We clean serviced flats and small offices, and we look after our own equipment, so I want us to build the next machine ourselves. It's a cleaning robot on wheels with one arm. It carries a floor mop, a wiping pad and a sprayer, and swaps them without help. It does bathrooms, tables and floors while the crew does the rest. We need 40 a year. Aim for the middle of the price range: cost matters, but a robot that our own technicians can't repair costs us more.

It has to get through doors 800 mm wide and stay under 1.8 m tall. Bathrooms often leave it no room to turn round. Expect 5 mm steps between tiles and 10% ramps. I'd like 75 kg, and 100 kg is the ceiling. The arm handles 1.5 kg at full stretch. With the tool pointing down it should reach 700 mm ahead of its base, on the floor and on worktops 900 mm high, and it should wipe walls up to 1.1 m. Wiping drags with about 15 N. It should do at least 0.7 m/s between rooms. A shift is six hours, at 160 W on average.

People will walk in on it, so it must see them and stop within 300 mm from full speed. It mustn't tip when it stops with the arm out. There has to be a stop button with a controlled stop (category 1). If the power goes, the arm stays up, and one person can still move the arm and the robot. The arm gets splashed, so make it IP54. Grippers must bolt on to ISO 9409-1-50-4-M6, and the mop heads and pads we buy have an M8 stud.

---

**What the rooms ask of the arm and base**

1. **Load cases.** At full stretch the hand's grip is 932 mm from the shoulder axis (375 + 400 + 157). With 1.5 kg there, the arm's weight puts an estimated 64 N m on the shoulder. Wiping a wall drags 15 N at about 1.0 m, or 15 N m about the shoulder. A shift takes 160 W × 6 h = 960 Wh.

2. **Four driven mecanum wheels.** Two driven wheels and castors would cost less, but they must turn to sidestep. The folded arm sweeps a radius of about 580 mm in a turn, which a small bathroom doesn't have. Mecanum wheels move the robot sideways without turning. Each gearmotor gives 10 N m, so the four push with 4 × 10 / 0.094 = 425 N. A 10% ramp needs about 85 N.

3. **A rear axle that swings.** Four wheels on a rigid frame leave one in the air at a tile edge, and a mecanum base then drifts. Springs would let the base nod whenever the arm moves. So the rear pair hangs in a channel on a 12 mm pin, free to follow a step of about 6 mm. Hard urethane pads end the swing, so the base regains its full width of support.

**Keeping gravity off the arm's motors**

4. **A lift with two vertical arm axes.** An arm with a horizontal shoulder axis would have to hold the 64 N m all day. With shoulder and elbow axes upright, bearings carry the weight, and the motors see little more than drag and acceleration. The lift supplies the height.

5. **One lift stage.** The travel is 1,100 mm and the carriage is 160 mm high. Together they fit a spine of 1,379 mm, so a telescopic column isn't needed under 1.8 m. At the bottom, the shoulder drum clears the deck by about 22 mm.

6. **A ball screw.** A lifting belt would be lighter, but the arm drops if it breaks. The screw is 16 mm with 20 mm lead.
   - Load: about 17 kg, or 169 N.
   - Motor: 0.64 N m × 60/24 × 2π / 0.02 m × 0.9 = 450 N.
   - Holding: a 1.3 N m brake sits on the screw itself and holds 2π × 1.3 / 0.02 = 408 N, even if the motor's belt fails.
   - Guides: two size 15 rails with blocks 98 mm apart. An estimated 107 N m over 98 mm and two rails puts about 550 N on a block, a small part of its rating.
   - Without power, a 5 mm hexagon key in the screw's top winds the lift through both brakes, 20 mm a turn.

**One drum module, used twice**

7. **Drive.** A flat 80 W motor of 1.15 N m drives a belt (18:60 teeth) and spur gears (20:120), 20:1 in all. That gives 1.15 × 20 = 23 N m before losses. The joint is rated at 20 N m, with 30 at peak, and wiping takes 15 at the shoulder. A strain-wave gear has less play, but a cloth doesn't need it: 0.08 mm between the shoulder's teeth at 60 mm radius is 1.2 mm at the stretched hand, and the elbow adds 0.7 mm.

8. **Bearing and structure.** One crossed-roller bearing, 80 × 120 × 16, takes the tilting moment in little height. The housing is milled from 6061, and a screwed bridge closes its open top and stiffens the tail.

9. **Leads.** A cable loop would limit the turn and wear out. A slip ring hangs in each drum's 25 mm passage instead, and the leads aren't twisted. In the column, the arm's cores run in a drag chain that bends at 30 mm.

**A hand that changes its own tools**

10. **Wrist.** Two equal 6 N m hollow actuators roll and bend the hand. Wiping a wall loads the bend axis with 15 N × 0.22 m = 3.3 N m, plus about 1 N m of the hand's own weight. A third actuator spins the tool, behind an ISO 9409-1-50-4-M6 flange.

11. **Tools.** Each M8 stud screws into an acetal hub with two grooves, 18.4 mm wide for 18 mm fingers. Groove walls carry the spin and drag, so the 60 N grip needs friction only for the tool's weight and its push against the surface. Mop and pad hang in forks with a cup 7 mm deep, which they must be lifted out of.

**Not tipping, and stopping**

12. **Weight low, brakes soft.** The 9.5 kg battery lies in the belly. With the arm out at the top and loaded, the centre of mass is an estimated 86 mm behind the front axle, and the robot tips at 1.4 m/s². So it brakes at 1 m/s² with the arm out. The wheel brakes hold 2.5 N m each: 4 × 2.5 / 0.094 = 106 N, or 1.2 m/s². They still hold a 10% ramp, and one person can push a dead robot away.

13. **Seeing people.** Scanners and eight floor-edge sensors trip a safety relay. The drives ramp down, and the contactors open 0.5 s after the trip.

**Making 40 a year**

- Milled 6061: carriage, boom, housings and links. Inside corners get cutter radii, and dowels locate the joints.
- Laser-cut and bent sheet: 5052 for the chassis, 304 stainless for the wet cabinet.
- Printed PA12, painted: drum covers, column cap and cabinet top. Moulds wouldn't pay.
- Extruded 6063: spine and face rails. The spine's long closed ducts can't be milled.
- Laser-cut ABS, bent hot: the base shell.
- C45 gears: turned, hobbed and hardened.
- Bought: motors, actuators, gripper, bearings, screw, rails, wheels, battery, scanners and safety parts.

**Assembly and service**

1. Fit gearmotors, rear axle and sensors to the tub, then electronics tray, battery and deck plate.
2. Build the column on the bench and bolt it down. Lower the shell over it and fit the wheels.
3. Build both drum modules on the bench. The motor goes on after the gears, with its pulley lowered through a window in the bridge, and slides to tension its belt.
4. Hang boom, link, forearm and hand, threading the leads at each step.
5. Close the covers, add bay and cabinet, and test stop and brakes.

The drum lids snap off, and at the shoulder the light ring and its board come out next. Beneath are the screws of the drum covers, and the driver boards lie under those. The battery comes out below, with the base jacked up 70 mm, which is slow.

**Check against the brief**

The model that follows lacks the rollers, the larger battery and the smaller changes asked for below. They hold up its release: a belly built for the present battery can't take the larger one later.

- 800 mm door: met in width, 721 mm with the arm folded. That leaves at most 79 mm beside the base on the side away from the elbow, but the floor-edge sensors stop it for anything within 100 mm: they need a shorter range for doorways.
- Under 1.8 m: met, 1,626 mm.
- 75 kg: missed. The pieces add up to about 86 kg (70.3 for base, column, cabinet and wheels, 15.7 for the arm). The 100 kg ceiling holds. The larger battery makes it about 88 kg, before the rollers. No cheap change sheds 13 kg: does the buyer accept this?
- 5 mm steps: met ahead, where the axle follows about 6 mm and climbing takes at most 844 N × 0.34 = 287 of the 425 N. Missed sideways: the 180 mm wheel covers hang 4 mm above the floor. They must shrink to well under 178 mm, and the sideways climb be tested. 10% ramps: met by calculation, with the arm folded.
- 700 mm reach, tool down: met, 826 mm from the base's nose, though the shoulder drum stands 141 mm ahead of it. Worktops: met, to 1,060 mm. Walls: met, to 1,285 mm. The pad reaches the floor with about 40 mm of travel left.
- 1.5 kg and 15 N at full stretch: met by calculation, with 15 of 20 N m at the shoulder and 4.3 of 6 at the bend axis.
- 0.7 m/s: met, 0.8 m/s.
- Six hours: missed once the battery is worn. New, it lasts 25.6 V × 40 Ah / 160 W = 6.4 h, but worn to 80% only 5.1 h. It must grow to 50 Ah, which then still gives 6.4 h but adds about 2.4 kg and needs about 1.3 litres more room in the belly. Lift pulley, rear axle and leads hem it in, and downward alone it would take 27 of the 47 mm above the floor. Where the room comes from has to be worked out.
- Stop in 300 mm: 0.8² / (2 × 2) + 0.8 × 0.06 = 0.21 m. To be tested, as is the detection of people.
- No tipping: to be tested in a stop, missed when someone leans on the arm. By estimate it stops at 1 m/s² with the arm out and tips at 1.4 m/s². About 68 N down on the stretched hand lifts the rear wheels. The lift backs off at 41 N there, but a person leaning on the hand can still tip the robot. Rollers ahead of the front wheels and under the shoulder drum, high enough to pass a ramp's foot, must catch it. How far out they must stand for such a lean (more than 826 − 700 = 126 mm ahead of the nose costs the reach), whether they catch it in time from that height, whether the sides need them too, and how they keep out of the floor-edge sensors' view has to be worked out and tested.
- Category 1 stop: built in, to be tested.
- Arm stays up, and arm and robot can be moved without power: met by calculation. The key takes about 5 N m, 0.8 × 20 / 0.375 = 43 N at the elbow turns the shoulder, and 130 N pushes the robot.
- IP54 arm: missed at the drums' turning gaps, the rest to be tested. Bare seams would let water in round the drum lids, so a ring of soft foam lies under each lid. At the shoulder another lies under the light ring's board, which is sealed to the light ring. The largest foam ring presses with 993 mm² × 15 kPa = 15 N at most, and the lids let go at about 30 N. The joints' boards need lacquer against drips that still get in, which isn't in the model yet. The turning gap between each drum's halves is 1.2 mm, but IP54 must keep out a 1.0 mm wire: the covers need a narrower gap or an overlapping lip. The test must also spray this gap.
- Flange and M8 studs: met.
- No room to turn: met, it moves sideways at up to 0.5 m/s.
- Tool changes without help: to be tested. The hand passes between column and cabinet with an estimated 11 mm to spare.
- Repair by the buyer's technicians: to be tried out, above all the slow battery change.
- Cost: not costed. Quotes for 40 a year must show whether it lands mid-range.

design.py (build123d, millimetres) builds the pieces and their assembly, and ends with product, the parts list, where each made piece names the folder of its shop programs. Its other words: bodies: what moves as one, the first standing still; joins: how the copies of a body hold; joints: a tree, each at 0 in the pose drawn; after: joints that move first; holds_by: the pair that keeps a setting, or hand, or load; stops: copies that meet at the end of a range; couples: gears, screws, belts and cables; rolls: how it runs on the floor; cables: drawn only; order: each copy with the way it comes from, and how far; show: about six seconds of the product at work; along: threaded on before the wire is fixed; bends: pressed aside as the other moves; yearly: how many are made in a year; spec: the ratings, loads, sizes and flows of such a product; drives: what moves each axis; tools: tool points with their payload; unit: two parts of one bought reducer or screw; tolerances: datums, sizes and fits that matter, by piece. Part 1 of 5:

FILE: design.py
"""Single-arm cleaning robot: mecanum base, lift column, two drum joints, three-axis wrist, gripper and tool cabinet."""
import math
from functools import cache

from build123d import *


# Base
BASE_W, DECK_Z, SKIRT_Z, LIP_Z = 490, 200, 52, 64
AXLE_Y, AXLE_Z = 198, 94
SHELL_T, PANEL_T = 3, 5
NOSE_R = DECK_Z - AXLE_Z
WHEEL_COVER_D, WHEEL_COVER_PCD, ARCH_R = 180, 84, 96
NOSE_LIGHT_X, NOSE_LIGHT_ANGLES, NOSE_LIGHT_T = (-195, -92), (32, 35), 6
WHEEL_X, WHEEL_W, ROLLERS, ROLLER_R = 205, 58, 10, 16
TUB_W, TUB_L, TUB_TOP, TUB_T, TUB_R, TUB_FLANGE = 336, 510, 172, 4, 5, 34
TUB_FLOOR, TUB_IN, END_GAP = SKIRT_Z + TUB_T, TUB_W / 2 - TUB_T, 2.5
GEAR_SQUARE, GEAR_L, WHEEL_MOTOR_L, GEAR_PILOT, GEAR_PCD, GEAR_SHAFT, GEAR_SHAFT_L = 60, 58, 86, 40, 52, 14, 35  # size 60 planetary flange
PLATE_L, PLATE_T = 476, 10
PLATE_TOP = TUB_TOP + PLATE_T
BATTERY_W, BATTERY_L, BATTERY_H, BATTERY_Y, BATTERY_PAD = 260, 190, 106, 62, 2
BATTERY_STOP, BATTERY_PLAY = (100, 13, 8), 0.3
STRAP_W, STRAP_T, STRAP_FOOT = 50, 2, 21
BELLY_W, BELLY_Y, BELLY_T, HATCH = 316, (-47, 176), 5, (270, 320)
SPACER_H, TRAY_T, TRAY_Y = 15, 4, (-172, -48)
ROCKER_HALF, ROCKER_Z, ROCKER_LOW, ROCKER_ANGLE, ROCKER_BUFFER, ROCKER_POST = 37.5, (80, 130), 63, 0.94, (20, 5, 122), 35  # buffer: diameter, height, x
PIVOT_W, PIVOT_HALF, PIVOT_LOW, PIVOT_D, PIVOT_BUSH = 32, 32.3, 78, 12, (14, 5, 20)  # bush: outside, length, flange
EDGE_Z, EDGE_X, EDGE_Y, EDGE_TILT, EDGE_GLAND = 72, 140, 80, 20, 8
POWER_BOARD, POWER_BOARD_AT, BOARD_T, BOARD_R, BOARD_LIFT = (116, 80), (3, 58), 1.6, 3, 5
POWER_PLUGS = {"minus": (0, 30), "battery": (17, 30), "contactor": (17, 13), "drive": (36, 27), "logic": (-15, 29), "stop": (-51, 18), "bus": (-51, 4), "front wheels": (-36, -29), "arm": (-12, -29), "rear wheels": (12, -29), "lift": (36, -29)}
POWER_COVER_H, POWER_COVER_T, POWER_COVER_GAP, LEAD_SLOT = 67, 2, 2, 8
LEAD_WAYS = {"front wheels": (-45, 270), "arm": (-34, 270), "rear wheels": (-23, 270), "minus": (3, 270), "contactor": (20, 286), "lift": (31, 270), "drive": (42, 286)}  # x and z in the cover's rear wall
SIDE_WAYS = {"bus": (62, 283), "stop": (76, 283), "logic": (48, 283)}  # y and z in its side walls
SCANNER_Y, SCANNER_D, SCANNER_H = -194, 80, 43

# Column
HEIGHT, COLUMN_W, COLUMN_FRONT, COLUMN_BACK, COLUMN_R, COVER_T = 1600, 154, -150, -14, 26, 1.5
SEAM_Z, HOOD_Z, HOOD_Y, HOOD_R = 1400, 1512, -190, 12
COVER_SCREW_Y, COVER_SCREW_Z = -78, (232, 263, 499, 546, 790, 836, 1070, 1118, 1370)
CAP_SCREWS = [(COVER_SCREW_Y, 1432), (-94, 1547), (-94, 1582)]
STOP_Z, RESET_Z, BUTTON_D = 1350, 1291, 16
PUCK_Y, PUCK_D, PUCK_TOP = -64, 72, 1626
KEY_FLATS, KEY_L, KEY_HANDLE, KEY_Y, KEY_HOLE = 5, 75, (8, 100), -177, 8  # the key that winds the lift by hand
FACE_W, FACE_T, FACE_Y = 120, 3, -145.5
FACE_RAIL_W, FACE_RAIL_D, FACE_RAIL_BACK, FACE_RAIL_WALL, FACE_GROOVE, FACE_FLOAT, BRUSH_T = 14, 12, -141.5, 1.5, 4.5, 1.5, 1.5
GLIDE_D, GLIDE_H, GLIDE_Z = 12, 1.3, 73
FOOT_W, FOOT_L, FOOT_T, FOOT_Y = 200, 180, 15, -62
FOOT_TOP = PLATE_TOP + FOOT_T
SPINE_HALF, SPINE_FRONT, SPINE_BACK, SPINE_TOP, SPINE_WALL, SPINE_PAD, CHANNEL_HALF = 75.4, -100, -16, 1576, 2.5, 8, 38.5
TOP_T, SPINE_WEB, DUCT_WALL, SPINE_DOWEL_DEPTH = 12, SPINE_BACK - SPINE_WALL, 2.2, 6.5
TOP_BEARING_Z = 2  # over the top plate's underside
RAIL_X, RAIL_Z, RAIL_L, RAIL_PITCH, RAIL_HOLES, RAIL_W = 44, 210, 1320, 60, 22, 15  # size 15 profile rail
RAIL_SHOULDER = (3, 2)  # width and height
BLOCK_W, BLOCK_L, BLOCK_H, BLOCK_HOLES, BLOCK_Z = 34, 61, 28, 26, 49
SCREW_Y, SCREW_D, SCREW_LEAD, NUT_D, NUT_PCD = -108, 16, 20, 28, 38
LIFT_MOTOR_Y, LIFT_MOTOR_SINK, LIFT_MOTOR_L, LIFT_TEETH, LIFT_BELT_Z = -50.6, 7, 130, (24, 60), (155, 171)  # belt of 3 mm pitch
SCREW_BRAKE_D, SCREW_BRAKE_H, LIFT_BUFFER, BUFFER_POSTS = 48, 28, (16, 15), (20, 60)
CARRIAGE_Z, CARRIAGE_HALF, CARRIAGE_H, CARRIAGE_T, RIB_T, YOKE_H, YOKE_T, YOKE_Y = 936, 73, 160, 12, 11, 90, 12, -170
CARRIAGE_Y = SPINE_FRONT - BLOCK_H
NUT_BLOCK = (50, 40, -20, 40)  # width, depth, bottom and top from the carriage's middle
CHAIN_Y, CHAIN_R, CHAIN_FIXED_Z, CHAIN_MOVING_Z, CHAIN_LOOP_Z, CHAIN_FLANGE = -71, 30, 880, 960, 1226, 3.6
TIE_MOUNT, TIE_BAND, TIE_LOOP = (19, 5), (2.5, 1), (12.2, 4.2)  # cable ties: width and thickness of the mount, the band and the room in it
TIED_X, TIED_Y, TIE_Z = (20, 24, 28), SPINE_WEB - TIE_MOUNT[1] - TIE_LOOP[1] / 2, range(400, 1500, 210)  # the leads of screw brake, upper limit switch and stop button
LIFT_RANGE = (-620, 480)

# Arm: each drum joint has its origin on the axis, at the seam between its halves
SHOULDER_Y, SHOULDER_Z, ELBOW_Z = -355, 896, 842
LINK_L, FOREARM_L = 375, 400
SHOULDER_ANGLE, ELBOW_ANGLE, SHOULDER_LIMIT, ELBOW_LIMIT = 98, 118, 135, 160  # from the stretched arm
SHOULDER_R, SHOULDER_UP, SHOULDER_DOWN, SHOULDER_EDGE = 90, 79, 53, 6
ELBOW_R, ELBOW_UP, ELBOW_DOWN, ELBOW_EDGE, ELBOW_LID_R = 102, 73, 73, 3, 86
LIGHT_R, LIGHT_LEAD, SKIN, GAP = (60, 68), 300, 2.5, 0.6
BOOM_W, BOOM_H, BOOM_R, LINK_W, RAMP_X = 96, 77, 28, 96, (132, 98)
TUBE_D, TUBE_WALL, TUBE_Z, TUBE_X = 70, 3, -37, (106, 332)
WRIST_W, WRIST_H, WRIST_R = 103, 76, 16

# Joint module
CROSS_BORE, CROSS_D, CROSS_Z = 80, 120, (-28, -12)
HOUSING_R, HOUSING_WALL, HOUSING_FLOOR, HOUSING_TOP, COLLAR_R = 85, 4, -4, 29, 73
TAIL_X, TAIL_W, TAIL_Z, TAIL_TOP_W = 116, 68, 8, 80
TAIL_STEPS = ((4.5, 52), (TAIL_Z, TAIL_W), (14, TAIL_TOP_W))  # underside and width: the tail fills the boom's sleeve
BUTTRESS_AT, BUTTRESS_ANGLE = 59, 67  # its face runs along the belt
RING_T, SEAL_D, SHAFT_D, SHAFT_BORE, SHAFT_Z, SHAFT_PCD, PASSAGE = 6, 105, 90, 56, -35.5, 68, 25
MODULE, GEAR_TEETH, GEAR_Z, BACKLASH = 1, (20, 120), (-3, 9), 0.04  # spur gears 6:1
COUNTER_X, COUNTER_D, COUNTER_JOURNAL, COUNTER_FLAT, COUNTER_TOP = MODULE * sum(GEAR_TEETH) / 2, 10, 8, 4.2, 27.5
MOTOR_AT, MOTOR_D, MOTOR_H, MOTOR_BOSS, MOTOR_EAR_R, MOTOR_EAR_T, MOTOR_SLIDE = (5, 49), 72, 33, (30, 6), 41.5, 3, 10
FIRST_TEETH, FIRST_Z = (18, 60), (11, 27)  # 3 mm pitch, 7 teeth in mesh
BELT_ANGLE = math.degrees(math.atan2(-MOTOR_AT[1], COUNTER_X - MOTOR_AT[0]))
BRIDGE_T, ENCODER_Z = 6, (10, 13)
BRIDGE_TOP = HOUSING_TOP + BRIDGE_T
DRIVER_BOARD, DRIVER_AT = (84, 52), (-4, -45)
DRIVER_PLUGS = {"in": (32, 3), "out": (0, 16), "hand": (19, 16), "motor": (-17, 17.5), "brake": (-29, 21), "encoder": (-29, 6), "output encoder": (-29, -8), "light": (37, -12)}
SLIP_D, SLIP_Z, SLIP_EAR_T, SLIP_ROTOR, SLIP_FLAT, SLIP_END, COUPLING_Z = 22, -6, 2.5, 12, 5, -16, (-12, -9)
STOP_R, BUFFER_D, BUFFER_H, BUFFER_LEAD = 78.5, 10, 12, 7
HUB_T, HUB_R, NECK_W, SLOT_W, SLOT_DEPTH = 14, 47, 100, 12, 10
BEAM_W, BEAM_WALL, BEAM_TOP, LID_T = 80, 7, -18, 3
WELL_Z, HOOK_R, HOOK_Z, HOOK_ANGLES = (68.7, 71), 50, 58, (0, 150, 255)
GASKET_W, GASKET_T, ELBOW_GASKET_R, LID_GASKET_R, LIGHT_GASKET_R = 2, 1, 78, 56.5, 65.5  # foam rings as squeezed, and their inner radii
PLUG_X, PLUG_L, PLUG_FLOOR = 96, 34, 8

# Wrist and gripper: origin where roll and bend meet
ACT_D, ACT_L, SPIN_L, ACT_FLANGE, ACT_FLANGE_T, ACT_PCD, OUT_D, OUT_H, OUT_PCD, ACT_BORE = 50, 42, 26, 64, 4, 57, 36, 11, 24, 10
FORK_X, FORK_T, FORK_HALF, CHEEK_T, CHEEK_R = -55, 12, 34, 8, 24
BODY_R, BODY_Y, BODY_LIP, NOSE_X = 32, (-25, 32), 1.5, (34, 62)
FLANGE_D, FLANGE_T, FLANGE_PCD, FLANGE_RECESS = 63, 12, 50, 31.5  # ISO 9409-1-50-4-M6
FLANGE_X = NOSE_X[1] + OUT_H - 2
GRIPPER, JAW_TRAVEL, FINGER_L, PAD_T = (116, 50, 42), 35, 48, 2
GRIPPER_X = FLANGE_X + FLANGE_T

# Bay and cabinet
BAY_Z, BAY_W, BAY_Y, BAY_T, BAY_PANEL = 222, 340, (2, 250), 4, (130, 60)
CABINET_Z, CABINET_X, CABINET_D, BIN_X, SHEET, SHEET_R = 368, (-72, 240), 270, -245, 1.2, 1.5
FRONT_H, BIN_H, SIDE_D, POST_X, WALL_TOP, LID_Z, LID_SKIRT = 82, 162, 168, 190, 992, 1005, 968
SIDE_SCANNER = (60, 86, 208, 72)  # width, height, x, y
LID_SLOT, LID_SLOTS = (4, 18), [((18, 153), 122), ((POST_X - 3, 256), 0)]  # width and height; place and direction
HOLDER_L, HOLDER_W, HOLDER_T, HOLDER_Z, PAD_HOLDER = 72, 48, 14, 886, (105, 700)
HOLDER_CUP, BACKING, HUB_D, HUB_NECK, HUB_HEAD, HUB_WAIST, HUB_THREAD = 7, (30, 120, 3), 40, 16, 28, 18, (8, 19)
NECK_D, NECK_FLATS, FINGER_W, PAD_W, TOOL_PLAY = 24, 16, 18, 13, 0.4
MOP_Y, MOP_L, MOP_HALF = 250, 335, 135
BOTTLE_AT, BOTTLE_D, SPRAYER_H = (105, 62), 80, 232
TOOL_WAY = [(60, 85), (85, 68), (115, 42), (135, 10), (150, -20), (170, -60), (200, -130)]  # along it the forearm passes between column and cabinet
SEAL_T = 1.5  # washers on the screws through the tray's floor


def polar(r, *angles):
    return [(r * math.cos(math.radians(a)), r * math.sin(math.radians(a))) for a in angles]


def circle_of(pcd, count, first=0):
    return polar(pcd / 2, *(first + 360 * k / count for k in range(count)))


def grid(us, vs):
    return [(u, v) for u in us for v in vs]


def both(v):
    return (-v, v)


def moved(points, u, v):
    return [(a + u, b + v) for a, b in points]


def board_holes(size):
    return grid(both(size[0] / 2 - 4), both(size[1] / 2 - 4))


# Hole patterns
GEAR_HOLES = circle_of(GEAR_PCD, 4, 45)
PLATE_HOLES = grid(both(146), (-215, -90, 10, 205))
STRAP_HOLES, BELLY_HOLES = grid(both(BATTERY_W / 2 + 14), (BATTERY_Y - 13, BATTERY_Y + 13)), grid(both(146), (-20, 135))
BATTERY_STOPS = [(0, BATTERY_Y + y) for y in both(BATTERY_L / 2 + BATTERY_PLAY + BATTERY_STOP[1] / 2)]
BATTERY_STOP_HOLES = grid(both(38), [0])
BATTERY_STOP_SCREWS = [p for at in BATTERY_STOPS for p in moved(BATTERY_STOP_HOLES, *at)]
TRAY_HOLES, JACK_PADS, PIVOT_HOLES = grid(both(146), (-150, -70)), grid(both(140), both(243)), grid(both(9), both(24))
ROCKER_BUFFERS = grid(both(ROCKER_BUFFER[2]), [AXLE_Y])
WHEEL_DRIVERS, CONTACTORS, IMU_AT = grid(both(75), [-110]), grid(both(85), [216]), (0, -140)
WHEEL_DRIVER_HOLES, CONTACTOR_HOLES, IMU_HOLES = grid(both(33), [0]), grid([0], both(24)), grid(both(16), [0])
EDGE_SENSOR_HOLES, SENSOR_BOX_AT, SENSOR_BOX_HOLES = grid(both(12), [0]), (0, -96), grid([0], both(18))
FOOT_HOLES, FOOT_DOWELS = grid(both(87), (-138, -87, -37, 14)), [(-87, -112), (87, -12)]
SCANNER_HOLES, SHELL_HOLES, SHELL_RESTS = grid(both(58), [-181]), grid(both(60), [188]), grid(both(158), both(160))
PILLARS, POSTS, RISER_Y, RISER = grid(both(122), (24, 182)), grid(both(158), (16, 236)), 128, (132, 18)
TUB_END_HOLES = grid([TUB_L / 2 - 9], (80, 145))
PORTS = [(s * x, y) for s in (-1, 1) for x, y in ((66.5, -86), (48, -25))]
RAIL_HOLE_Z = [(RAIL_L - RAIL_PITCH * (RAIL_HOLES - 1)) / 2 + RAIL_PITCH * k for k in range(RAIL_HOLES)]
LIFT_BUFFERS, SPINE_DOWELS, FACE_SCREWS = grid(both(RAIL_X), [-132.5]), grid(both(63), [-95.5]), grid(both(FACE_W / 2 - 5), [FACE_Y])
SCREW_BRAKE_HOLES = moved(circle_of(40, 3, 30), 0, SCREW_Y)
LIMIT_HOLES, OVERRUN = grid([0], both(10)), 3  # the carriage's edge trips a switch so far past the range, ahead of the buffers
LIMIT_SWITCHES = [(side * 68.5, CARRIAGE_Z + end + side * (CARRIAGE_H / 2 + OVERRUN)) for side, end in zip((-1, 1), LIFT_RANGE)]
BLOCKS, BLOCK_GRID = grid(both(RAIL_X), both(BLOCK_Z)), grid(both(BLOCK_HOLES / 2), both(BLOCK_HOLES / 2))
BLOCK_SCREWS = [p for b in BLOCKS for p in moved(BLOCK_GRID, *b)]
GLIDES = grid(both((FACE_W - FACE_RAIL_W) / 2), both(GLIDE_Z))
NUT_HOLES, NUT_BLOCK_HOLES, CHAIN_HOLES = polar(NUT_PCD / 2, 30, 150, 210, 330), grid(both(19), (8, 30)), grid(both(8), [0])
SUPPORT_HOLES, LIFT_MOTOR_HOLES, CHAIN_END_HOLES = circle_of(44, 4, 45), circle_of(70, 4, 45), grid(both(16), [0])
YOKE_HOLES, YOKE_DOWELS = grid(both(CARRIAGE_HALF - RIB_T / 2), both(36)), grid(both(CARRIAGE_HALF - RIB_T / 2), [22])
PUCK_HOLES, CAMERA_Y, CAMERA_HOLES = grid(both(24), [0]), -168, grid(both(52), [0])
ARM_RISER, LIFT_RISER, STOP_RISER, HEAD_RISERS, FOOT_WINDOW = (-34.3, -60), (34.3, -42), (35, -53), grid(both(56), [-56]), (29, 64, -66, -36)
RING_HOLES, UPPER_HOLES, LOWER_HOLES = circle_of(133, 6, 30), circle_of(SHAFT_PCD, 6), circle_of(SHAFT_PCD, 6, 30)
BRIDGE_HOLES, BRIDGE_DOWELS = polar(78, 37, 138, -138, -42), polar(78, 160, -100)
TAIL_HOLES, SLIP_HOLES = grid((90, 108), both(33)), grid([0], both(17.5))
MOTOR_HOLES, READER_HOLES, SHELL_BOSSES = polar(MOTOR_EAR_R, 20, 160, 200, 340), grid([-29], both(9)), polar(57, 20, 180, -15)
END_HOLES, END_DOWELS = grid((*both(7.5), *both(22.5)), [22.5]), grid(both(15), [13])
SLEEVE_HOLES, LINK_LID_HOLES = grid((135, 160), [0]), grid((104, 148, 192, 236), both(BEAM_W / 2 - BEAM_WALL / 2))
HUB_COVER_HOLES = [(-62, 0), (14, 40), (14, -40)]
LINK_COVER_HOLES = [*HUB_COVER_HOLES, (170, 36), (170, -36)]
PLUG_HOLES, PLUG_DOWELS, TUBE_SCREW_X = grid(both(16), both(14)), grid(both(18), [0]), (120, 314)
ACT_HOLES, OUT_HOLES, FLANGE_HOLES = circle_of(ACT_PCD, 4, 45), circle_of(OUT_PCD, 4, 45), circle_of(FLANGE_PCD, 4, 45)
CHEEK_HOLES, CHEEK_DOWELS, CHEEK_COVER_HOLES = grid([FORK_X + FORK_T / 2], both(18.5)), grid([FORK_X + FORK_T / 2], both(9.5)), grid([-28], both(13))
FINGER_HOLES = grid([13], both(4.5))
COMPUTER_AT, CONVERTER_AT, RELAY_AT, CHOPPER_AT, PRECHARGE_AT = (-116, 105), (116, 62), (116, 135), (0, 165), (128, 220)
CHOPPER_HOLES, PRECHARGE_HOLES = grid(both(40), [0]), grid([0], both(19))
COMPUTER_HOLES, CONVERTER_HOLES, RELAY_HOLES = grid(both(35), both(61)), grid(both(40), [0]), grid(both(42), [0])
PANEL_UNITS, PANEL_HOLES = grid(both(30), [36]), grid(both(18), [0])
SIDE_SCANNER_HOLES, CRADLE_HOLES, HOLDER_HOLES = grid([0], both(20)), grid(both(52), [0]), grid(both(8), [HOLDER_T / 2])
SIDE_RIVETS, BACK_RIVETS, BIN_RIVETS = grid((20, 135, 250), [16]), grid((-45, 165), (20, 66)), grid([-85], (30, 135))
FRONT_RIVET, LID_SIDE_HOLES, LID_BACK_HOLES = (228.5, 114), grid([74], (946, 964, 982)), grid((-40, 160), [980])

FIT = 0.02  # a dowel's hole is reamed so much under where it is pressed in, and so much over in the piece that slips on
PITCH = {3: 0.5, 4: 0.7, 5: 0.8, 6: 1, 8: 1.25}
CLEAR = {3: 3.4, 4: 4.5, 5: 5.5, 6: 6.6, 8: 9}
CAP_HEAD = {3: 5.5, 4: 7, 5: 8.5, 6: 10, 8: 13}
WAYS = {"+X": (1, 0, 0), "-X": (-1, 0, 0), "+Y": (0, 1, 0), "-Y": (0, -1, 0), "+Z": (0, 0, 1), "-Z": (0, 0, -1)}
CUT, KEEP = Mode.SUBTRACT, Mode.INTERSECT
CENTRE = [(0, 0)]


# Features. A place across an axis is (y, z) for X, (x, z) for Y and (x, y) for Z.
def point(axis, level, u, v):
    return {"X": (level, u, v), "Y": (u, level, v), "Z": (u, v, level)}[axis]


def spots(way, level, points):
    """Places on a face that looks along way."""
    return [Plane(point(way[1], level, u, v), z_dir=WAYS[way]).location for u, v in points]


def across(axis, level):
    return {"X": Plane.YZ.offset(level), "Y": Plane.XZ.offset(-level), "Z": Plane.XY.offset(level)}[axis]


def outline(*corners):
    """A face through corners (u, v) or (u, v, radius)."""
    bends = []
    for k, corner in enumerate(corners):
        here, before, after = Vector(corner[:2]), Vector(corners[k - 1][:2]), Vector(corners[(k + 1) % len(corners)][:2])
        a, b, r = (before - here).normalized(), (after - here).normalized(), corner[2] if len(corner) > 2 else 0
        half = math.radians(a.get_angle(b)) / 2
        bends.append((here + a * (r / math.tan(half)), here + (a + b).normalized() * (r / math.sin(half) - r), here + b * (r / math.tan(half))) if r else (here,))
    edges = []
    for bend, following in zip(bends, bends[1:] + bends[:1]):
        if len(bend) == 3:
            edges.append(Edge.make_three_point_arc(*bend))
        if (bend[-1] - following[0]).length > 1e-6:
            edges.append(Edge.make_line(bend[-1], following[0]))
    return Face(Wire(edges))


def box_outline(u0, u1, v0, v1, r=0):
    return outline((u0, v0, r), (u1, v0, r), (u1, v1, r), (u0, v1, r))


def bent(points, t, r):
    """The section of a sheet with square bends of inner radius r; it lies to the left of the points."""
    ways = [(Vector(b) - Vector(a)).normalized() for a, b in zip(points, points[1:])]
    near, far = [], []
    for k, p in enumerate(points):
        a, b = ways[max(k - 1, 0)], ways[min(k, len(ways) - 1)]
        turn = round(a.cross(b).Z)
        shift = (a + b) * t if turn else a * t
        near.append((*p, {1: r + t, -1: r, 0: 0}[turn]))
        far.append((p[0] - shift.Y, p[1] + shift.X, {1: r, -1: r + t, 0: 0}[turn]))
    return outline(*near, *far[::-1])


def prism(face, axis, start, end, mode=Mode.ADD):
    extrude(across(axis, start) * face, amount=end - start, dir=WAYS["+" + axis], mode=mode)


def block(x0, x1, y0, y1, z0, z1, mode=Mode.ADD, r=0):
    prism(box_outline(x0, x1, y0, y1, r), "Z", z0, z1, mode)


def rod(d, axis, start, end, points=CENTRE, mode=Mode.ADD):
    with Locations(*spots("+" + axis, (start + end) / 2, points)):
        Cylinder(d / 2, abs(end - start), mode=mode)


def turned(*profile, mode=Mode.ADD):
    """A body of revolution about Z through (diameter, z) or (diameter, z, edge radius)."""
    revolve(Plane.XZ * outline(*[(p[0] / 2, *p[1:]) for p in profile]), Axis.Z, mode=mode)


def hole(d, way, level, points, depth):
    rod(d, way[1], level, level - depth * int(way[0] + "1"), points, CUT)


def tapped(size, way, level, points, depth):
    """A blind thread, with the tap drill 2.5 pitches deeper."""
    hole(size, way, level, points, depth)
    hole(round(size - PITCH[size] + 0.04, 1), way, level, points, depth + 2.5 * PITCH[size])


def counterbored(size, way, level, points, depth, sink):
    hole(CLEAR[size], way, level, points, depth)
    hole(CAP_HEAD[size] + 1, way, level, points, sink)


def countersunk(d, way, level, points):
    with Locations(*spots(way, level, points)):
        Cone(0, d / 2, d / 2, align=(Align.CENTER, Align.CENTER, Align.MAX), mode=CUT)


def dowel_holes(d, way, level, pair, depth, inward=1.5):
    """A round hole for the first dowel and a slot in line with it for the second, so that both go in."""
    hole(d, way, level, pair[:1], depth)
    start, end = (Vector(point(way[1], level, *p)) for p in pair)
    with BuildSketch(Plane(end, x_dir=start - end, z_dir=WAYS[way]), mode=Mode.PRIVATE) as slot, Locations((inward, 0)):
        SlotOverall(d + 4, d)
    extrude(slot.sketch, amount=-depth, dir=WAYS[way], mode=CUT)


def slotted(d, top, points, angle, depth):
    """Upright slots that let a part shift 2 mm either way."""
    with BuildSketch(Plane.XY.offset(top), mode=Mode.PRIVATE) as slots, Locations(*points):
        SlotOverall(d + 4, d, rotation=angle)
    extrude(slots.sketch, amount=-depth, mode=CUT)


def seat(d, way, level, points, depth):
    """A bore for a bearing or pilot, with its lead-in."""
    hole(d, way, level, points, depth)
    with Locations(*spots(way, level, points)):
        Cone(d / 2, d / 2 + 0.4, 0.4, align=(Align.CENTER, Align.CENTER, Align.MAX), mode=CUT)


def ease(r):
    """Rounds the inside corners of the open sketch to what a cutter leaves; a negative r does so for a pocket."""
    offset(amount=r)
    offset(amount=-r)


# Standard parts
def sizes_of(name):
    d, length = name.split(",")[0].split()[1].lstrip("M").split("x")
    return float(d), float(length)


@cache
def make_screw(name):
    kind, (d, length) = name.split()[0], sizes_of(name)
    shank = [(0, -length), (0.77 * d, -length), (d, 0.12 * d - length)]
    head = {
        "ISO4762": [(d, 0), (CAP_HEAD.get(d, 0), 0), (CAP_HEAD.get(d, 0), 0.9 * d), (0.9 * CAP_HEAD.get(d, 0), d), (0, d)],
        "ISO7380": [(d, 0), (1.9 * d, 0), (1.9 * d, 0.08 * d), (1.72 * d, 0.22 * d), (0.85 * d, 0.55 * d), (0, 0.55 * d)],
        "ISO10642": [(d, -0.62 * d), (2.24 * d, 0), (0, 0)],
        "ISO4026": [(d, 0), (0, 0)],
        "TAPPING": [(d, 0), (5.5, 0), (5.5, 1.4), (3.6, 2.4), (0, 2.4)],
    }[kind]
    with BuildPart() as screw:
        turned(*shank, *head)
        with BuildSketch(Plane.XY.offset(head[-1][1])):
            RegularPolygon({"ISO4762": 0.4, "ISO4026": 0.25}.get(kind, 0.31) * d, 6, major_radius=False)
        extrude(amount=-0.4 * d, mode=CUT)
    return screw.part


@cache
def make_dowel(d, length):
    with BuildPart() as pin:
        turned((0, 0), (d - 1, 0), (d, 0.5), (d, length - 0.5), (d - 1, length), (0, length))
    return pin.part


def make_diamond_pin():
    """The second pin of a pair, where the mating piece can't have a slot: its head is relieved toward the first, which lies along x."""
    with BuildPart() as pin:
        turned((0, 0), (4, 0), (5, 0.5), (5, 8), (4.99, 8), (4.99, 15.5), (4, 16), (0, 16))
        for side in (-1, 1):
            prism(outline((side * 0.4, -2.6), (side * 1.8, 0), (side * 0.4, 2.6), (side * 4, 2.6), (side * 4, -2.6)), "Z", 8, 16, CUT)
    return pin.part


def pin_pair(frames, way, level, pair):
    """Places of a round pin and of the diamond pin that goes with it."""
    start, end = (Vector(point(way[1], level, *p)) for p in pair)
    return [[frame * Plane(at, x_dir=start - end, z_dir=WAYS[way]).location for frame in frames] for at in (start, end)]


@cache
def make_nut(d, flats, height):
    with BuildPart() as nut:
        with BuildSketch():
            RegularPolygon(flats / 2, 6, major_radius=False)
            Circle(d / 2, mode=CUT)
        extrude(amount=height)
    return nut.part


@cache
def make_ring(bore, d, height):
    with BuildPart() as ring:
        turned((bore, 0), (d, 0), (d, height), (bore, height))
    return ring.part


@cache
def make_spacer(d, flats, height, stud, depth):
    """A hexagon standoff, male below z = 0 and female on top."""
    with BuildPart() as spacer:
        with BuildSketch():
            RegularPolygon(flats / 2, 6, major_radius=False)
        extrude(amount=height)
        rod(d, "Z", -stud, 0)
        hole(d, "+Z", height, CENTRE, depth)
    return spacer.part


def make_clinch_nut():
    with BuildPart() as nut:
        turned((5, -0.9), (6.4, -0.9), (6.4, 0), (8.7, 0), (8.7, 2), (5, 2))
    return nut.part


def make_rivet():
    grip = 2 * SHEET
    with BuildPart() as rivet:
        turned((0, 2.4), (4, 1.7), (7, 0), (4, 0), (4, -grip), (7, -grip), (4, -grip - 1.7), (0, -grip - 2.4))
    return rivet.part


@cache
def make_buffer(size=5, height=BUFFER_H, d=BUFFER_D, stud=6):
    with BuildPart() as buffer:
        turned((0, -stud), (size, -stud), (size, 0), (d, 0), (d, height, 2), (0, height))
    return buffer.part


def tip_d(teeth, pitch):
    """Outside diameter of an HTD pulley."""
    return round(teeth * pitch / math.pi - {3: 0.76, 5: 1.14}[pitch], 2)


def grooves(teeth, pitch):
    """Diameter and places of the round tooth gaps of an HTD pulley."""
    d, depth = {3: (1.9, 1.25), 5: (3.3, 2.15)}[pitch]
    return d, circle_of(tip_d(teeth, pitch) - 2 * depth + d, teeth)


@cache
def make_pulley(teeth, pitch, bore, z0, z1, set_z=None, set_d=3, hub=None, flat=None, flanged=False, key=None):
    with BuildPart() as pulley:
        rod(tip_d(teeth, pitch), "Z", z0, z1)
        rod(grooves(teeth, pitch)[0], "Z", z0, z1, grooves(teeth, pitch)[1], CUT)
        for z in (z0 - 1, z1) if flanged else ():
            rod(round(tip_d(teeth, pitch) + pitch), "Z", z, z + 1)
        if hub:
            rod(hub[0], "Z", hub[1], hub[2])
        rod(bore, "Z", z0 - 20, z1 + 20, mode=CUT)
        if flat:
            block(flat, bore / 2 + 0.5, *both(2), z0, z1)
        if key:
            block(0, key[1], *both(key[0] / 2), z0 - 20, z1 + 20, CUT)
        if set_z is not None:
            rod(set_d, "X", 0, 50, [(0, set_z)], CUT)
    return pulley.part


def spur(teeth, first=0):
    """The section of an involute gear of 20 degrees, with a tooth at the angle first."""
    pitch = MODULE * teeth / 2
    base, root, tip = pitch * math.cos(math.radians(20)), pitch - 1.25 * MODULE, pitch + MODULE
    low = max(base, root)

    def half(r):
        roll, pressure = math.acos(min(1, base / r)), math.radians(20)
        return math.degrees((math.pi * MODULE / 2 - BACKLASH) / (2 * pitch) + math.tan(pressure) - pressure - math.tan(roll) + roll)

    edges = []
    for k in range(teeth):
        middle, gap = first + 360 * k / teeth, 180 / teeth
        for side in (-1, 1):
            edges.append(Edge.make_three_point_arc(*[polar(r, middle + side * half(r))[0] for r in (low, pitch, tip)]))
            edges += [Edge.make_line(*[polar(r, middle + side * half(r))[0] for r in (root, low)])] if root < low else []
        edges.append(Edge.make_three_point_arc(*polar(tip, middle - half(tip), middle, middle + half(tip))))
        edges.append(Edge.make_three_point_arc(*polar(root, middle + half(root), middle + gap, middle + 2 * gap - half(root))))
    return Face(Wire(edges))


@cache
def make_belt(pitch, z0, z1, *wheels):
    """A toothed belt round wheels (place, teeth)."""
    places = [Vector(at) for at, _ in wheels]
    with BuildPart() as belt:  # its back only, lying on the tips of the pulleys
        for back, mode in ((pitch / 3, Mode.ADD), (0.02, CUT)):
            radii = [tip_d(teeth, pitch) / 2 + back for _, teeth in wheels]
            spans = list(zip(places, radii, places[1:] + places[:1], radii[1:] + radii[:1]))
            normals = [(b - a).normalized().rotate(Axis.Z, -math.degrees(math.acos((ra - rb) / (b - a).length))) for a, ra, b, rb in spans]
            run = []
            for (a, ra, b, rb), before, after in zip(spans, normals[-1:] + normals, normals):
                middle = (after - before).normalized().rotate(Axis.Z, -90)
                run += [Edge.make_three_point_arc(a + before * ra, a + middle * ra, a + after * ra), Edge.make_line(a + after * ra, b + after * rb)]
            prism(Face(Wire(run)), "Z", z0, z1, mode)
    return belt.part


@cache
def make_unit(length, width, height, holes, size, feet):
    """A bought box with a mounting plate and a row of sockets."""
    with BuildPart() as unit:
        block(*both(length / 2), *both(width / 2), 0, height, r=3)
        block(*both(feet[0] / 2), *both(feet[1] / 2), 0, 3, r=2)
        hole(CLEAR[size], "+Z", 3, holes, 3)
        block(*both(length / 2 - 5), *both(5), height - 4, height, CUT)
    return unit.part


# Base
def make_chassis_tub():
    half, height, lip = TUB_W / 2, TUB_TOP - SKIRT_Z, TUB_W / 2 - TUB_FLANGE
    with BuildPart() as tub:
        prism(bent([(-lip, height), (-half, height), (-half, 0), (half, 0), (half, height), (lip, height)], TUB_T, TUB_R), "Y", *both(TUB_L / 2))
        block(*both(half), BATTERY_Y - STRAP_W / 2 - 5, BATTERY_Y + STRAP_W / 2 + 5, height - 14, height, CUT)
        rod(GEAR_PILOT + 0.3, "X", *both(half), [(-AXLE_Y, AXLE_Z - SKIRT_Z)], CUT)
        rod(CLEAR[5], "X", *both(half), moved(GEAR_HOLES, -AXLE_Y, AXLE_Z - SKIRT_Z), CUT)
        for side in (-1, 1):  # the rear axle swings in these windows
            block(side * (half - 14), side * half, AXLE_Y - ROCKER_HALF - 2, AXLE_Y + ROCKER_HALF + 2, 0, ROCKER_Z[1] + 5 - SKIRT_Z, CUT)
            rod(EDGE_GLAND + 0.5, "X", *both(half), [(side * EDGE_Y, EDGE_Z - SKIRT_Z)], CUT)
            rod(CLEAR[3], "X", *both(half), moved(EDGE_SENSOR_HOLES, side * EDGE_Y, EDGE_Z - SKIRT_Z), CUT)
        rod(4, "X", *both(half), [(side * y, z - SKIRT_Z) for y, z in TUB_END_HOLES for side in (-1, 1)], CUT)
        hole(6.4, "+Z", height, PLATE_HOLES, TUB_T)
        block(*both(HATCH[0] / 2), *both(HATCH[1] / 2), 0, TUB_T, CUT, 4)
        block(*both(BATTERY_STOP[0] / 2 + 2), 0, BATTERY_STOPS[1][1] + BATTERY_STOP[1] / 2 + 1.2, 0, TUB_T, CUT, 2)
        block(*both(BATTERY_W / 2 + STRAP_FOOT + 1), BATTERY_Y - STRAP_W / 2 - 3, BATTERY_Y + STRAP_W / 2 + 3, 0, TUB_T, CUT, 2)
        hole(6.4, "-Z", 0, TRAY_HOLES + BELLY_HOLES, TUB_T)
        hole(4, "-Z", 0, JACK_PADS, TUB_T)
        hole(CLEAR[8], "-Z", 0, [(0, AXLE_Y)], TUB_T)
    return tub.part


def make_belly_plate():
    """It carries the battery alone. For a new one the base is jacked up 70 on its four pads."""
    with BuildPart() as plate:
        block(*both(BELLY_W / 2), *BELLY_Y, -BELLY_T, 0, r=12)
        hole(CLEAR[5], "+Z", 0, BELLY_HOLES, BELLY_T)
        hole(4, "+Z", 0, STRAP_HOLES, BELLY_T)
        hole(CLEAR[4], "+Z", 0, BATTERY_STOP_SCREWS, BELLY_T)
    return plate.part


def make_battery_stop():
    """One ahead of the battery and one behind it keep it off the lift's pulley and the rear axle."""
    length, width, height = BATTERY_STOP
    with BuildPart() as stop:
        block(*both(length / 2), *both(width / 2), 0, height, r=3)
        hole(4, "+Z", height, BATTERY_STOP_HOLES, height)
    return stop.part


def make_axle_beam():
    """A channel 75 x 50 x 4, in which the rear gearmotors hang. It swings, so that all four wheels bear over a step of 6, and hard pads stop it with the wheel covers still 1.5 off their arches. Its origin lies on the pivot, amid the axle."""
    low, top = (z - AXLE_Z for z in ROCKER_Z)
    with BuildPart() as beam:
        block(*both(TUB_IN), *both(ROCKER_HALF), low, top)
        block(*both(TUB_IN), *both(ROCKER_HALF - TUB_T), low, top - TUB_T, CUT)
        block(*both(PIVOT_W / 2 + 2), *both(ROCKER_HALF), top - TUB_T - 1, top, CUT)
        rod(PIVOT_BUSH[0], "Y", *both(ROCKER_HALF), mode=CUT)
        hole(24, "+Z", top, grid(both(70), [0]), TUB_T)  # motor plugs
    return beam.part


def make_axle_end():
    """Flat, with y up and the axle on the origin."""
    low, top = ROCKER_LOW - AXLE_Z, ROCKER_Z[1] - AXLE_Z
    with BuildPart() as end:
        prism(outline((-ROCKER_HALF, low, 5), (ROCKER_HALF, low, 5), (ROCKER_HALF, top, 1), (-ROCKER_HALF, top, 1)), "Z", 0, TUB_T)
        hole(GEAR_PILOT + 0.3, "+Z", TUB_T, CENTRE, TUB_T)
        hole(CLEAR[5], "+Z", TUB_T, GEAR_HOLES, TUB_T)
    return end.part


def make_axle_pivot():
    """It hangs under the deck; a key reaches the pin's set screw through the tub's floor."""
    low, top = PIVOT_LOW - AXLE_Z, TUB_TOP - AXLE_Z
    with BuildPart() as pivot:
        block(*both(PIVOT_W / 2), *both(PIVOT_HALF), low, top)
        prism(box_outline(*both(PIVOT_HALF - 14), 16, top - 10, 8), "X", *both(PIVOT_W / 2), CUT)
        rod(PIVOT_D + FIT, "Y", *both(PIVOT_HALF), mode=CUT)
        hole(6, "-Z", low, CENTRE, -low)
        tapped(6, "+Z", top, PIVOT_HOLES, 16)
    return pivot.part


def make_pivot_bush():
    d, length, flange = PIVOT_BUSH
    with BuildPart() as bush:
        turned((PIVOT_D + 0.05, -1), (flange, -1), (flange, 0), (d + 0.03, 0), (d + 0.03, length - 1), (PIVOT_D + 0.05, length - 1))
    return bush.part


def make_tub_end():
    """A splash wall; it stands on y = 0 and its flanges lie outside the tub."""
    x = TUB_W / 2 + 0.2
    with BuildPart() as end:
        prism(bent([(x, 20), (x, 0), (-x, 0), (-x, 20)], STRAP_T, 2.5), "Z", SKIRT_Z, TUB_TOP)
        rod(CLEAR[4], "X", *both(x + STRAP_T), [(TUB_L / 2 + END_GAP - y, z) for y, z in TUB_END_HOLES], CUT)
        for side in (-1, 1):
            hole(EDGE_GLAND + 0.5, "+Y", 0, [(side * EDGE_X, EDGE_Z)], STRAP_T)
            hole(CLEAR[3], "+Y", 0, moved(EDGE_SENSOR_HOLES, side * EDGE_X, EDGE_Z), STRAP_T)
    return end.part


def make_deck_plate():
    with BuildPart() as plate:
        block(*both(TUB_W / 2), *both(PLATE_L / 2), 0, PLATE_T, r=15)
        block(*both(73), -170, -18, 0, PLATE_T, CUT, 10)  # lift belt and cables
        block(*both(126), 38, 160, 0, PLATE_T, CUT, 20)
        block(*both(128), -227, -191, 0, PLATE_T, CUT, 12)
        hole(CLEAR[5], "+Z", PLATE_T, PLATE_HOLES, PLATE_T)
        hole(8, "+Z", PLATE_T, FOOT_HOLES, PLATE_T)
        hole(8 - FIT, "+Z", PLATE_T, FOOT_DOWELS, PLATE_T)
        hole(6, "+Z", PLATE_T, PILLARS + ROCKER_BUFFERS, PLATE_T)
        hole(CLEAR[6], "+Z", PLATE_T, moved(PIVOT_HOLES, 0, AXLE_Y), PLATE_T)
        hole(4, "+Z", PLATE_T, SCANNER_HOLES + SHELL_HOLES + SHELL_RESTS, PLATE_T)
    return plate.part


def make_electronics_tray():
    """It closes the hatch under the lift belt, and is fitted and plugged up before the deck. Its leads are 150 longer, so that it can be let down."""
    with BuildPart() as tray:
        block(*both(BELLY_W / 2), *TRAY_Y, 0, TRAY_T, r=12)
        hole(CLEAR[5], "+Z", TRAY_T, TRAY_HOLES, TRAY_T)
        hole(3, "+Z", TRAY_T, TRAY_UNIT_HOLES, TRAY_T)
    return tray.part


def make_battery_strap():
    x, top = BATTERY_W / 2 + 0.3, BATTERY_H + BATTERY_PAD
    with BuildPart() as strap:
        prism(bent([(-x - STRAP_FOOT, 0), (-x, 0), (-x, top), (x, top), (x, 0), (x + STRAP_FOOT, 0)], STRAP_T, 2.5), "Y", *both(STRAP_W / 2))
        hole(CLEAR[4], "-Z", 0, moved(STRAP_HOLES, 0, -BATTERY_Y), STRAP_T)
    return strap.part


def make_battery_pad():
    """Foam of 3 mm, as the strap squeezes it."""
    with BuildPart() as pad:
        block(*both(BATTERY_W / 2 - 10), *both(STRAP_W / 2), BATTERY_H, BATTERY_H + BATTERY_PAD)
    return pad.part


def make_battery():
    with BuildPart() as battery:
        prism(box_outline(*both(BATTERY_W / 2), 0, BATTERY_H, 5), "Y", *both(BATTERY_L / 2))
        block(-10, 19, RISER_Y - BATTERY_Y - 6, RISER_Y - BATTERY_Y + 6, BATTERY_H - 8, BATTERY_H, CUT)  # load socket and charge socket
    return battery.part


def make_wheel_gearmotor():
    with BuildPart() as motor:
        block(*both(GEAR_SQUARE / 2), *both(GEAR_SQUARE / 2), -GEAR_L, 0, r=6)
        rod(57, "Z", -GEAR_L - WHEEL_MOTOR_L, -GEAR_L)
        rod(GEAR_PILOT, "Z", 0, 3)
        hole(17.1, "+Z", 3, CENTRE, 23)
        hole(5, "+Z", 0, GEAR_HOLES, 11)
    return motor.part


def make_wheel_shaft():
    with BuildPart() as shaft:
        turned((0, -20), (17, -20), (17, 6), (GEAR_SHAFT, 6), (GEAR_SHAFT, GEAR_SHAFT_L), (0, GEAR_SHAFT_L))
        block(4, 9, *both(2.5), 9, GEAR_SHAFT_L - 2)  # key 5 x 5, DIN 6885
        hole(5, "+Z", GEAR_SHAFT_L, CENTRE, 13)
    return shaft.part


def make_mecanum_wheel(hand):
    """Its origin lies on the gearbox's face; hand is the slant of the rollers."""
    middle, outer = WHEEL_X - TUB_IN, BASE_W / 2 - PANEL_T - TUB_IN
    with BuildPart() as roller:
        with BuildSketch(Plane.XZ):
            with BuildLine():
                ThreePointArc((12, -29), (ROLLER_R, 0), (12, 29))
                Polyline((12, 29), (0, 29), (0, -29), (12, -29))
            make_face()
        revolve(axis=Axis.Z)
    near, far = middle - WHEEL_W / 2, middle + WHEEL_W / 2
    with BuildPart() as wheel:
        turned((GEAR_SHAFT, 6), (34, 6), (34, near), (100, near), (100, outer), (24, outer), (24, GEAR_SHAFT_L + 1), (GEAR_SHAFT, GEAR_SHAFT_L + 1))
        rod(160, "Z", near, near + 5)
        rod(160, "Z", far - 5, far)
        for k in range(ROLLERS):
            add(Rot(0, 0, 360 * k / ROLLERS) * Pos(AXLE_Z - ROLLER_R, 0, middle) * Rot(45 * hand, 0, 0) * roller.part)
        rod(GEAR_SHAFT, "Z", 0, outer, mode=CUT)
        hole(24, "+Z", outer, CENTRE, outer - GEAR_SHAFT_L - 1)
        block(0, 9.3, *both(2.5), 0, GEAR_SHAFT_L + 1, CUT)
        hole(5, "+Z", outer, circle_of(WHEEL_COVER_PCD, 6, 30), 12)
    return wheel.part


def make_wheel_cover():
    with BuildPart() as cover:
        rod(WHEEL_COVER_D, "Z", 0, PANEL_T)
        hole(CLEAR[5], "+Z", PANEL_T, circle_of(WHEEL_COVER_PCD, 6, 30), PANEL_T)
        hole(5, "+Z", PANEL_T, CENTRE, PANEL_T)
    return cover.part


def nose_light_section(r0, r1, play):
    """A narrow sector of the front nose, from the axles' height."""
    a, b = 90 + NOSE_LIGHT_ANGLES[0] + play, 90 + NOSE_LIGHT_ANGLES[1] - play
    return outline(*moved(polar(r0, a, b) + polar(r1, b, a), -AXLE_Y, 0))


def riser_slot(inset):
    """The cables' way from the base up to the bay."""
    return box_outline(*both(RISER[0] / 2 - inset), RISER_Y - RISER[1] / 2 + inset, RISER_Y + RISER[1] / 2 - inset, 7 - inset)


def make_riser_grommet():
    with BuildPart() as grommet:
        prism(riser_slot(0.3), "Z", -SHELL_T - 1, BAY_Z - DECK_Z + BAY_T + 1)
        prism(riser_slot(-1.5), "Z", 0, BAY_Z - DECK_Z - 0.3)
        prism(riser_slot(2), "Z", -SHELL_T - 1, BAY_Z, CUT)
    return grommet.part


def make_base_shell():
    """Its noses are bent hot, over a form. Its origin lies amid the axles."""
    y, low = AXLE_Y + NOSE_R, LIP_Z - AXLE_Z
    with BuildPart() as shell:
        prism(bent([(y, low), (y, NOSE_R), (-y, NOSE_R), (-y, low)], SHELL_T, NOSE_R - SHELL_T), "X", *both(BASE_W / 2))
        half = SPINE_HALF + 0.6
        prism(outline((-half, YOKE_Y - 3, 3), (half, YOKE_Y - 3, 3), (half, SPINE_BACK + 1, 25), (-half, SPINE_BACK + 1, 25)), "Z", 0, NOSE_R, CUT)
        hole(CLEAR[4], "+Z", NOSE_R, SCANNER_HOLES + SHELL_HOLES, SHELL_T)
        hole(14, "+Z", NOSE_R, PILLARS, SHELL_T)
        prism(riser_slot(0), "Z", 0, NOSE_R, CUT)
        prism(nose_light_section(NOSE_R - 10, NOSE_R + 10, 0), "X", *NOSE_LIGHT_X, CUT)
    return shell.part


def make_nose_light():
    with BuildPart() as light:
        prism(nose_light_section(NOSE_R - NOSE_LIGHT_T, NOSE_R, 0.03), "X", NOSE_LIGHT_X[0] + 0.1, NOSE_LIGHT_X[1] - 0.1)
    return light.part


def make_side_panel():
    """Flat, with x along the base and the axles on y = 0."""
    r, skirt, lip = NOSE_R - SHELL_T, SKIRT_Z - AXLE_Z, LIP_Z - AXLE_Z
    with BuildPart() as panel:
        prism(outline((-AXLE_Y - r, lip), (-AXLE_Y, lip), (-AXLE_Y, skirt), (AXLE_Y, skirt), (AXLE_Y, lip), (AXLE_Y + r, lip), (AXLE_Y + r, r, r), (-AXLE_Y - r, r, r)), "Z", 0, PANEL_T)
        hole(2 * ARCH_R, "+Z", PANEL_T, grid(both(AXLE_Y), [0]), PANEL_T)
    return panel.part

def make_front_scanner():
    with BuildPart() as scanner:
        turned((0, 0), (SCANNER_D, 0), (SCANNER_D, 20), (SCANNER_D - 6, 22), (SCANNER_D - 10, SCANNER_H, 8), (0, SCANNER_H))
        block(*both(30), 0, COLUMN_FRONT - SCANNER_Y - 1, 0, SCANNER_H - 4, r=4)
        block(*both(COLUMN_W / 2), 6, FACE_RAIL_BACK - FACE_RAIL_D - SCANNER_Y - 1, 0, 4, r=5)
        hole(CLEAR[4], "+Z", 4, moved(SCANNER_HOLES, 0, -SCANNER_Y), 4)
        rod(7, "Y", -SCANNER_D / 2 - 1, 0, [(0, 7)])  # lens of its status lamp
    return scanner.part


def make_edge_sensor():
    """It sits on an upright wall, y up, and looks out and down under the shell: at the floor 270 ahead of the wheels, or 170 beside them.
    It switches when the floor is missing there, or when a foot or anything else over 30 high lies on it."""
    with BuildPart() as sensor:
        prism(outline((-7, 0), (7, 0), (7, 15), (-7, 15 - 14 * math.tan(math.radians(EDGE_TILT)))), "X", *both(16))
        rod(EDGE_GLAND, "Z", -8, 0)
        hole(3, "-Z", 0, EDGE_SENSOR_HOLES, 8)
        rod(7, "Z", 10.5, 16, mode=CUT)
    return sensor.part


@cache
def make_board(size):
    with BuildPart() as board:
        block(*both(size[0] / 2), *both(size[1] / 2), 0, BOARD_T, r=BOARD_R)
        hole(3.2, "+Z", BOARD_T, board_holes(size), BOARD_T)
    return board.part


def make_power_board():
    return make_board(POWER_BOARD)


def make_joint_driver_board():
    """With holes for the pegs of the plugs that lie flat."""
    pegs = [(DRIVER_PLUGS[name][0] + dx, DRIVER_PLUGS[name][1] + dy) for name, dx, dy in
            (("in", 5.8, -3.85), ("in", 5.8, 3.85), ("out", -3.85, 5.8), ("out", 3.85, 5.8), ("hand", -2.35, 5.8), ("hand", 2.35, 5.8), ("motor", 0, 4.3))]
    with BuildPart() as board:
        add(make_board(DRIVER_BOARD))
        hole(3, "+Z", BOARD_T, pegs, BOARD_T)
    return board.part


# Column
def column_section(half, front, back, r, front_r=0):
    return outline((-half, front, front_r), (half, front, front_r), (half, back, r), (-half, back, r))


def spine_section():
    """Each rail lies against a shoulder that is milled in one pass with its seat."""
    inner, pad, web, wall = CHANNEL_HALF + DUCT_WALL, SPINE_FRONT + SPINE_PAD, SPINE_WEB, SPINE_HALF - DUCT_WALL
    edge, (width, height) = RAIL_X + RAIL_W / 2, RAIL_SHOULDER
    shoulder = [(edge, SPINE_FRONT), (edge, SPINE_FRONT - height), (edge + width, SPINE_FRONT - height), (edge + width, SPINE_FRONT)]
    right = [(CHANNEL_HALF, web, 1), (CHANNEL_HALF, pad, 1), (35, pad, 1), (35, SPINE_FRONT, 1), *shoulder, (SPINE_HALF, SPINE_FRONT, 1), (SPINE_HALF, SPINE_BACK, 25)]
    duct = [(inner, pad, 1), (50, pad, 1), (50, SPINE_FRONT + 3, 1), (58.5, SPINE_FRONT + 3, 1), (58.5, -84, 5), (64, -74.5, 2), (wall, -74.5, 1), (wall, -31.6, 22), (63, -21.4, 20), (54.2, -18.7, 0.8), (54.2, -31.2, 5), (inner, -31.2, 1)]
    with BuildSketch() as section:
        add(outline(*right, *[(-x, *rest) for x, *rest in right[::-1]]))
        for side in (-1, 1):
            add(outline(*[(side * x, *rest) for x, *rest in duct]), mode=CUT)
        with Locations(*PORTS):
            Circle(3.4, mode=CUT)
    return section.sketch


def make_column_spine():
    length, up = SPINE_TOP - FOOT_TOP, -FOOT_TOP
    with BuildPart() as spine:
        prism(spine_section(), "Z", 0, length)
        hole(8, "-Z", 0, PORTS, 21)
        hole(8, "+Z", length, PORTS, 21)
        hole(4, "-Y", SPINE_FRONT, moved(grid(both(RAIL_X), RAIL_HOLE_Z), 0, RAIL_Z + up), SPINE_PAD)
        hole(5 - FIT, "-Z", 0, SPINE_DOWELS, 11)
        hole(5 - FIT, "+Z", length, SPINE_DOWELS, 11)
        tapped(3, "-Y", SPINE_FRONT, [p for x, z in LIMIT_SWITCHES for p in moved(LIMIT_HOLES, x, z + up)], 7.5)
        for way, side in (("-X", -1), ("+X", 1)):
            tapped(4, way, side * SPINE_HALF, moved(grid([COVER_SCREW_Y], COVER_SCREW_Z) + CAP_SCREWS[:2], 0, up), 10)
        hole(25, "+Y", SPINE_BACK, grid([0], (STOP_Z + up, RESET_Z + up)), SPINE_WALL)
        hole(3, "+Y", SPINE_BACK, moved(CHAIN_HOLES, -14, CHAIN_FIXED_Z + 12 + up), SPINE_WALL)
    return spine.part


def make_foot_plate():
    with BuildPart() as plate:
        block(*both(FOOT_W / 2), FOOT_Y - FOOT_L / 2, FOOT_Y + FOOT_L / 2, 0, FOOT_T, r=8)
        counterbored(8, "+Z", FOOT_T, FOOT_HOLES, FOOT_T, 8.2)
        dowel_holes(8 + FIT, "+Z", FOOT_T, FOOT_DOWELS, FOOT_T)
        counterbored(8, "-Z", 0, PORTS, FOOT_T, 8.2)
        block(*both(30.5), LIFT_MOTOR_Y - 32.5, LIFT_MOTOR_Y + 32.5, FOOT_T - LIFT_MOTOR_SINK, FOOT_T, CUT, 5.5)
        slotted(50.2, FOOT_T, [(0, LIFT_MOTOR_Y)], 90, FOOT_T)  # the motor slides to tension its belt
        slotted(CLEAR[5], FOOT_T, moved(LIFT_MOTOR_HOLES, 0, LIFT_MOTOR_Y), 90, FOOT_T)
        seat(36, "+Z", FOOT_T, [(0, SCREW_Y)], FOOT_T)
        hole(4, "+Z", FOOT_T, moved(SUPPORT_HOLES, 0, SCREW_Y), FOOT_T)
        dowel_holes(5 + FIT, "+Z", FOOT_T, SPINE_DOWELS, SPINE_DOWEL_DEPTH)
        hole(CLEAR[4], "+Z", FOOT_T, FACE_SCREWS, FOOT_T)
        hole(6, "+Z", FOOT_T, LIFT_BUFFERS, FOOT_T)
        for side in (-1, 1):  # the leads pass with their plugs on
            block(side * FOOT_WINDOW[0], side * FOOT_WINDOW[1], *FOOT_WINDOW[2:], 0, FOOT_T, CUT, 6)
        block(*both(68), SPINE_BACK + 4, FOOT_Y + FOOT_L / 2 - 10, 0, FOOT_T, CUT, 8)
    return plate.part


def make_top_plate():
    with BuildPart() as plate:
        prism(column_section(SPINE_HALF, COLUMN_FRONT + 0.5, SPINE_BACK, 25, 3), "Z", 0, TOP_T)
        hole(CLEAR[8], "+Z", TOP_T, PORTS, TOP_T)
        seat(26.02, "-Z", 0, [(0, SCREW_Y)], TOP_T)  # the bearing floats 2 either way, as the spine grows more than the screw
        dowel_holes(5 + FIT, "-Z", 0, SPINE_DOWELS, SPINE_DOWEL_DEPTH)
        hole(CLEAR[4], "+Z", TOP_T, moved(PUCK_HOLES, 0, PUCK_Y), TOP_T)
        hole(4, "+Z", TOP_T, FACE_SCREWS, TOP_T)
        hole(6, "-Z", 0, LIFT_BUFFERS, TOP_T)
        hole(3, "-Z", 0, SCREW_BRAKE_HOLES, TOP_T)
        for x, y in HEAD_RISERS:  # the leads pass with their plugs on
            block(x - 13, x + 13, y - 16, y + 18, 0, TOP_T, CUT, 8)
        block(*both(32), PUCK_Y + 8, -26, 0, TOP_T, CUT, 8)
        for way, side in (("-X", -1), ("+X", 1)):
            tapped(4, way, side * SPINE_HALF, moved(CAP_SCREWS[2:], 0, -SPINE_TOP), 7.6)
    return plate.part


SPINE_L = SPINE_TOP - FOOT_TOP
FACE_L, PANE_W = SPINE_L - FACE_FLOAT, FACE_W - 2 * (FACE_RAIL_W - FACE_GROOVE + 0.4)


def make_dark_face():
    """Flat, with y up the column. It is short of the top plate, as it grows more than the spine."""
    with BuildPart() as face:
        block(*both(PANE_W / 2), 0, FACE_L, 0, FACE_T, r=1)
    return face.part


def face_rail_section():
    """Its screw port lies on the origin, and its groove toward -x."""
    back, edge, groove, wall = FACE_RAIL_BACK - FACE_Y, FACE_W / 2 - FACE_SCREWS[1][0], FACE_T / 2 + 0.15, FACE_RAIL_WALL
    with BuildSketch() as section:
        add(box_outline(edge - FACE_RAIL_W, edge, back - FACE_RAIL_D, back, 0.8))
        add(box_outline(edge - FACE_RAIL_W - 1, edge - FACE_RAIL_W + FACE_GROOVE, *both(groove), 0.3), mode=CUT)
        add(box_outline(edge - FACE_RAIL_W + wall, edge - wall, back - FACE_RAIL_D + wall, -2 - wall, 0.8), mode=CUT)
        Circle(1.65, mode=CUT)
    return section.sketch


def make_face_rail():
    """It holds an edge of the pane, and runs on the carriage's glides when it is bowed or pushed. Its ends are alike:
    the long screw from the foot plate reaches the thread, and the short one in the top plate only stands in the plain hole, where the rail slides on it."""
    with BuildPart() as rail:
        prism(face_rail_section(), "Z", 0, FACE_L)
        for way, level in (("-Z", 0), ("+Z", FACE_L)):
            hole(4, way, level, CENTRE, 23)
            hole(4.2, way, level, CENTRE, 9)
    return rail.part


def make_glide():
    with BuildPart() as glide:
        turned((0, -6), (4, -6), (4, 0), (GLIDE_D, 0), (GLIDE_D, 0.3), (GLIDE_D - 5, GLIDE_H), (0, GLIDE_H))
        block(*both(2), *both(0.4), 0.4, GLIDE_H, CUT)
    return glide.part


def make_brush_strip():
    """It closes the slot beside the pane; where the carriage's rib parts the bristles they are left out"""
    edge, rib = FACE_W / 2, CARRIAGE_Z - FOOT_TOP
    with BuildPart() as strip:
        block(edge, SPINE_HALF - 0.1, *both(BRUSH_T / 2), 4, SPINE_L - 4)
        block(CARRIAGE_HALF - RIB_T - 0.4, SPINE_HALF, *both(BRUSH_T), rib - YOKE_H / 2 - 1, rib + YOKE_H / 2 + 1, CUT)
    return strip.part


def make_rail():
    with BuildPart() as rail:
        prism(outline((-7.5, 0), (-7.5, -5), (-5.5, -7), (-5.5, -10), (-7.5, -12), (-7.5, -RAIL_W), (7.5, -RAIL_W), (7.5, -12), (5.5, -10), (5.5, -7), (7.5, -5), (7.5, 0)), "Z", 0, RAIL_L)
        hole(4.5, "-Y", -RAIL_W, grid([0], RAIL_HOLE_Z), RAIL_W)
        hole(7.5, "-Y", -RAIL_W, grid([0], RAIL_HOLE_Z), 6)
    return rail.part
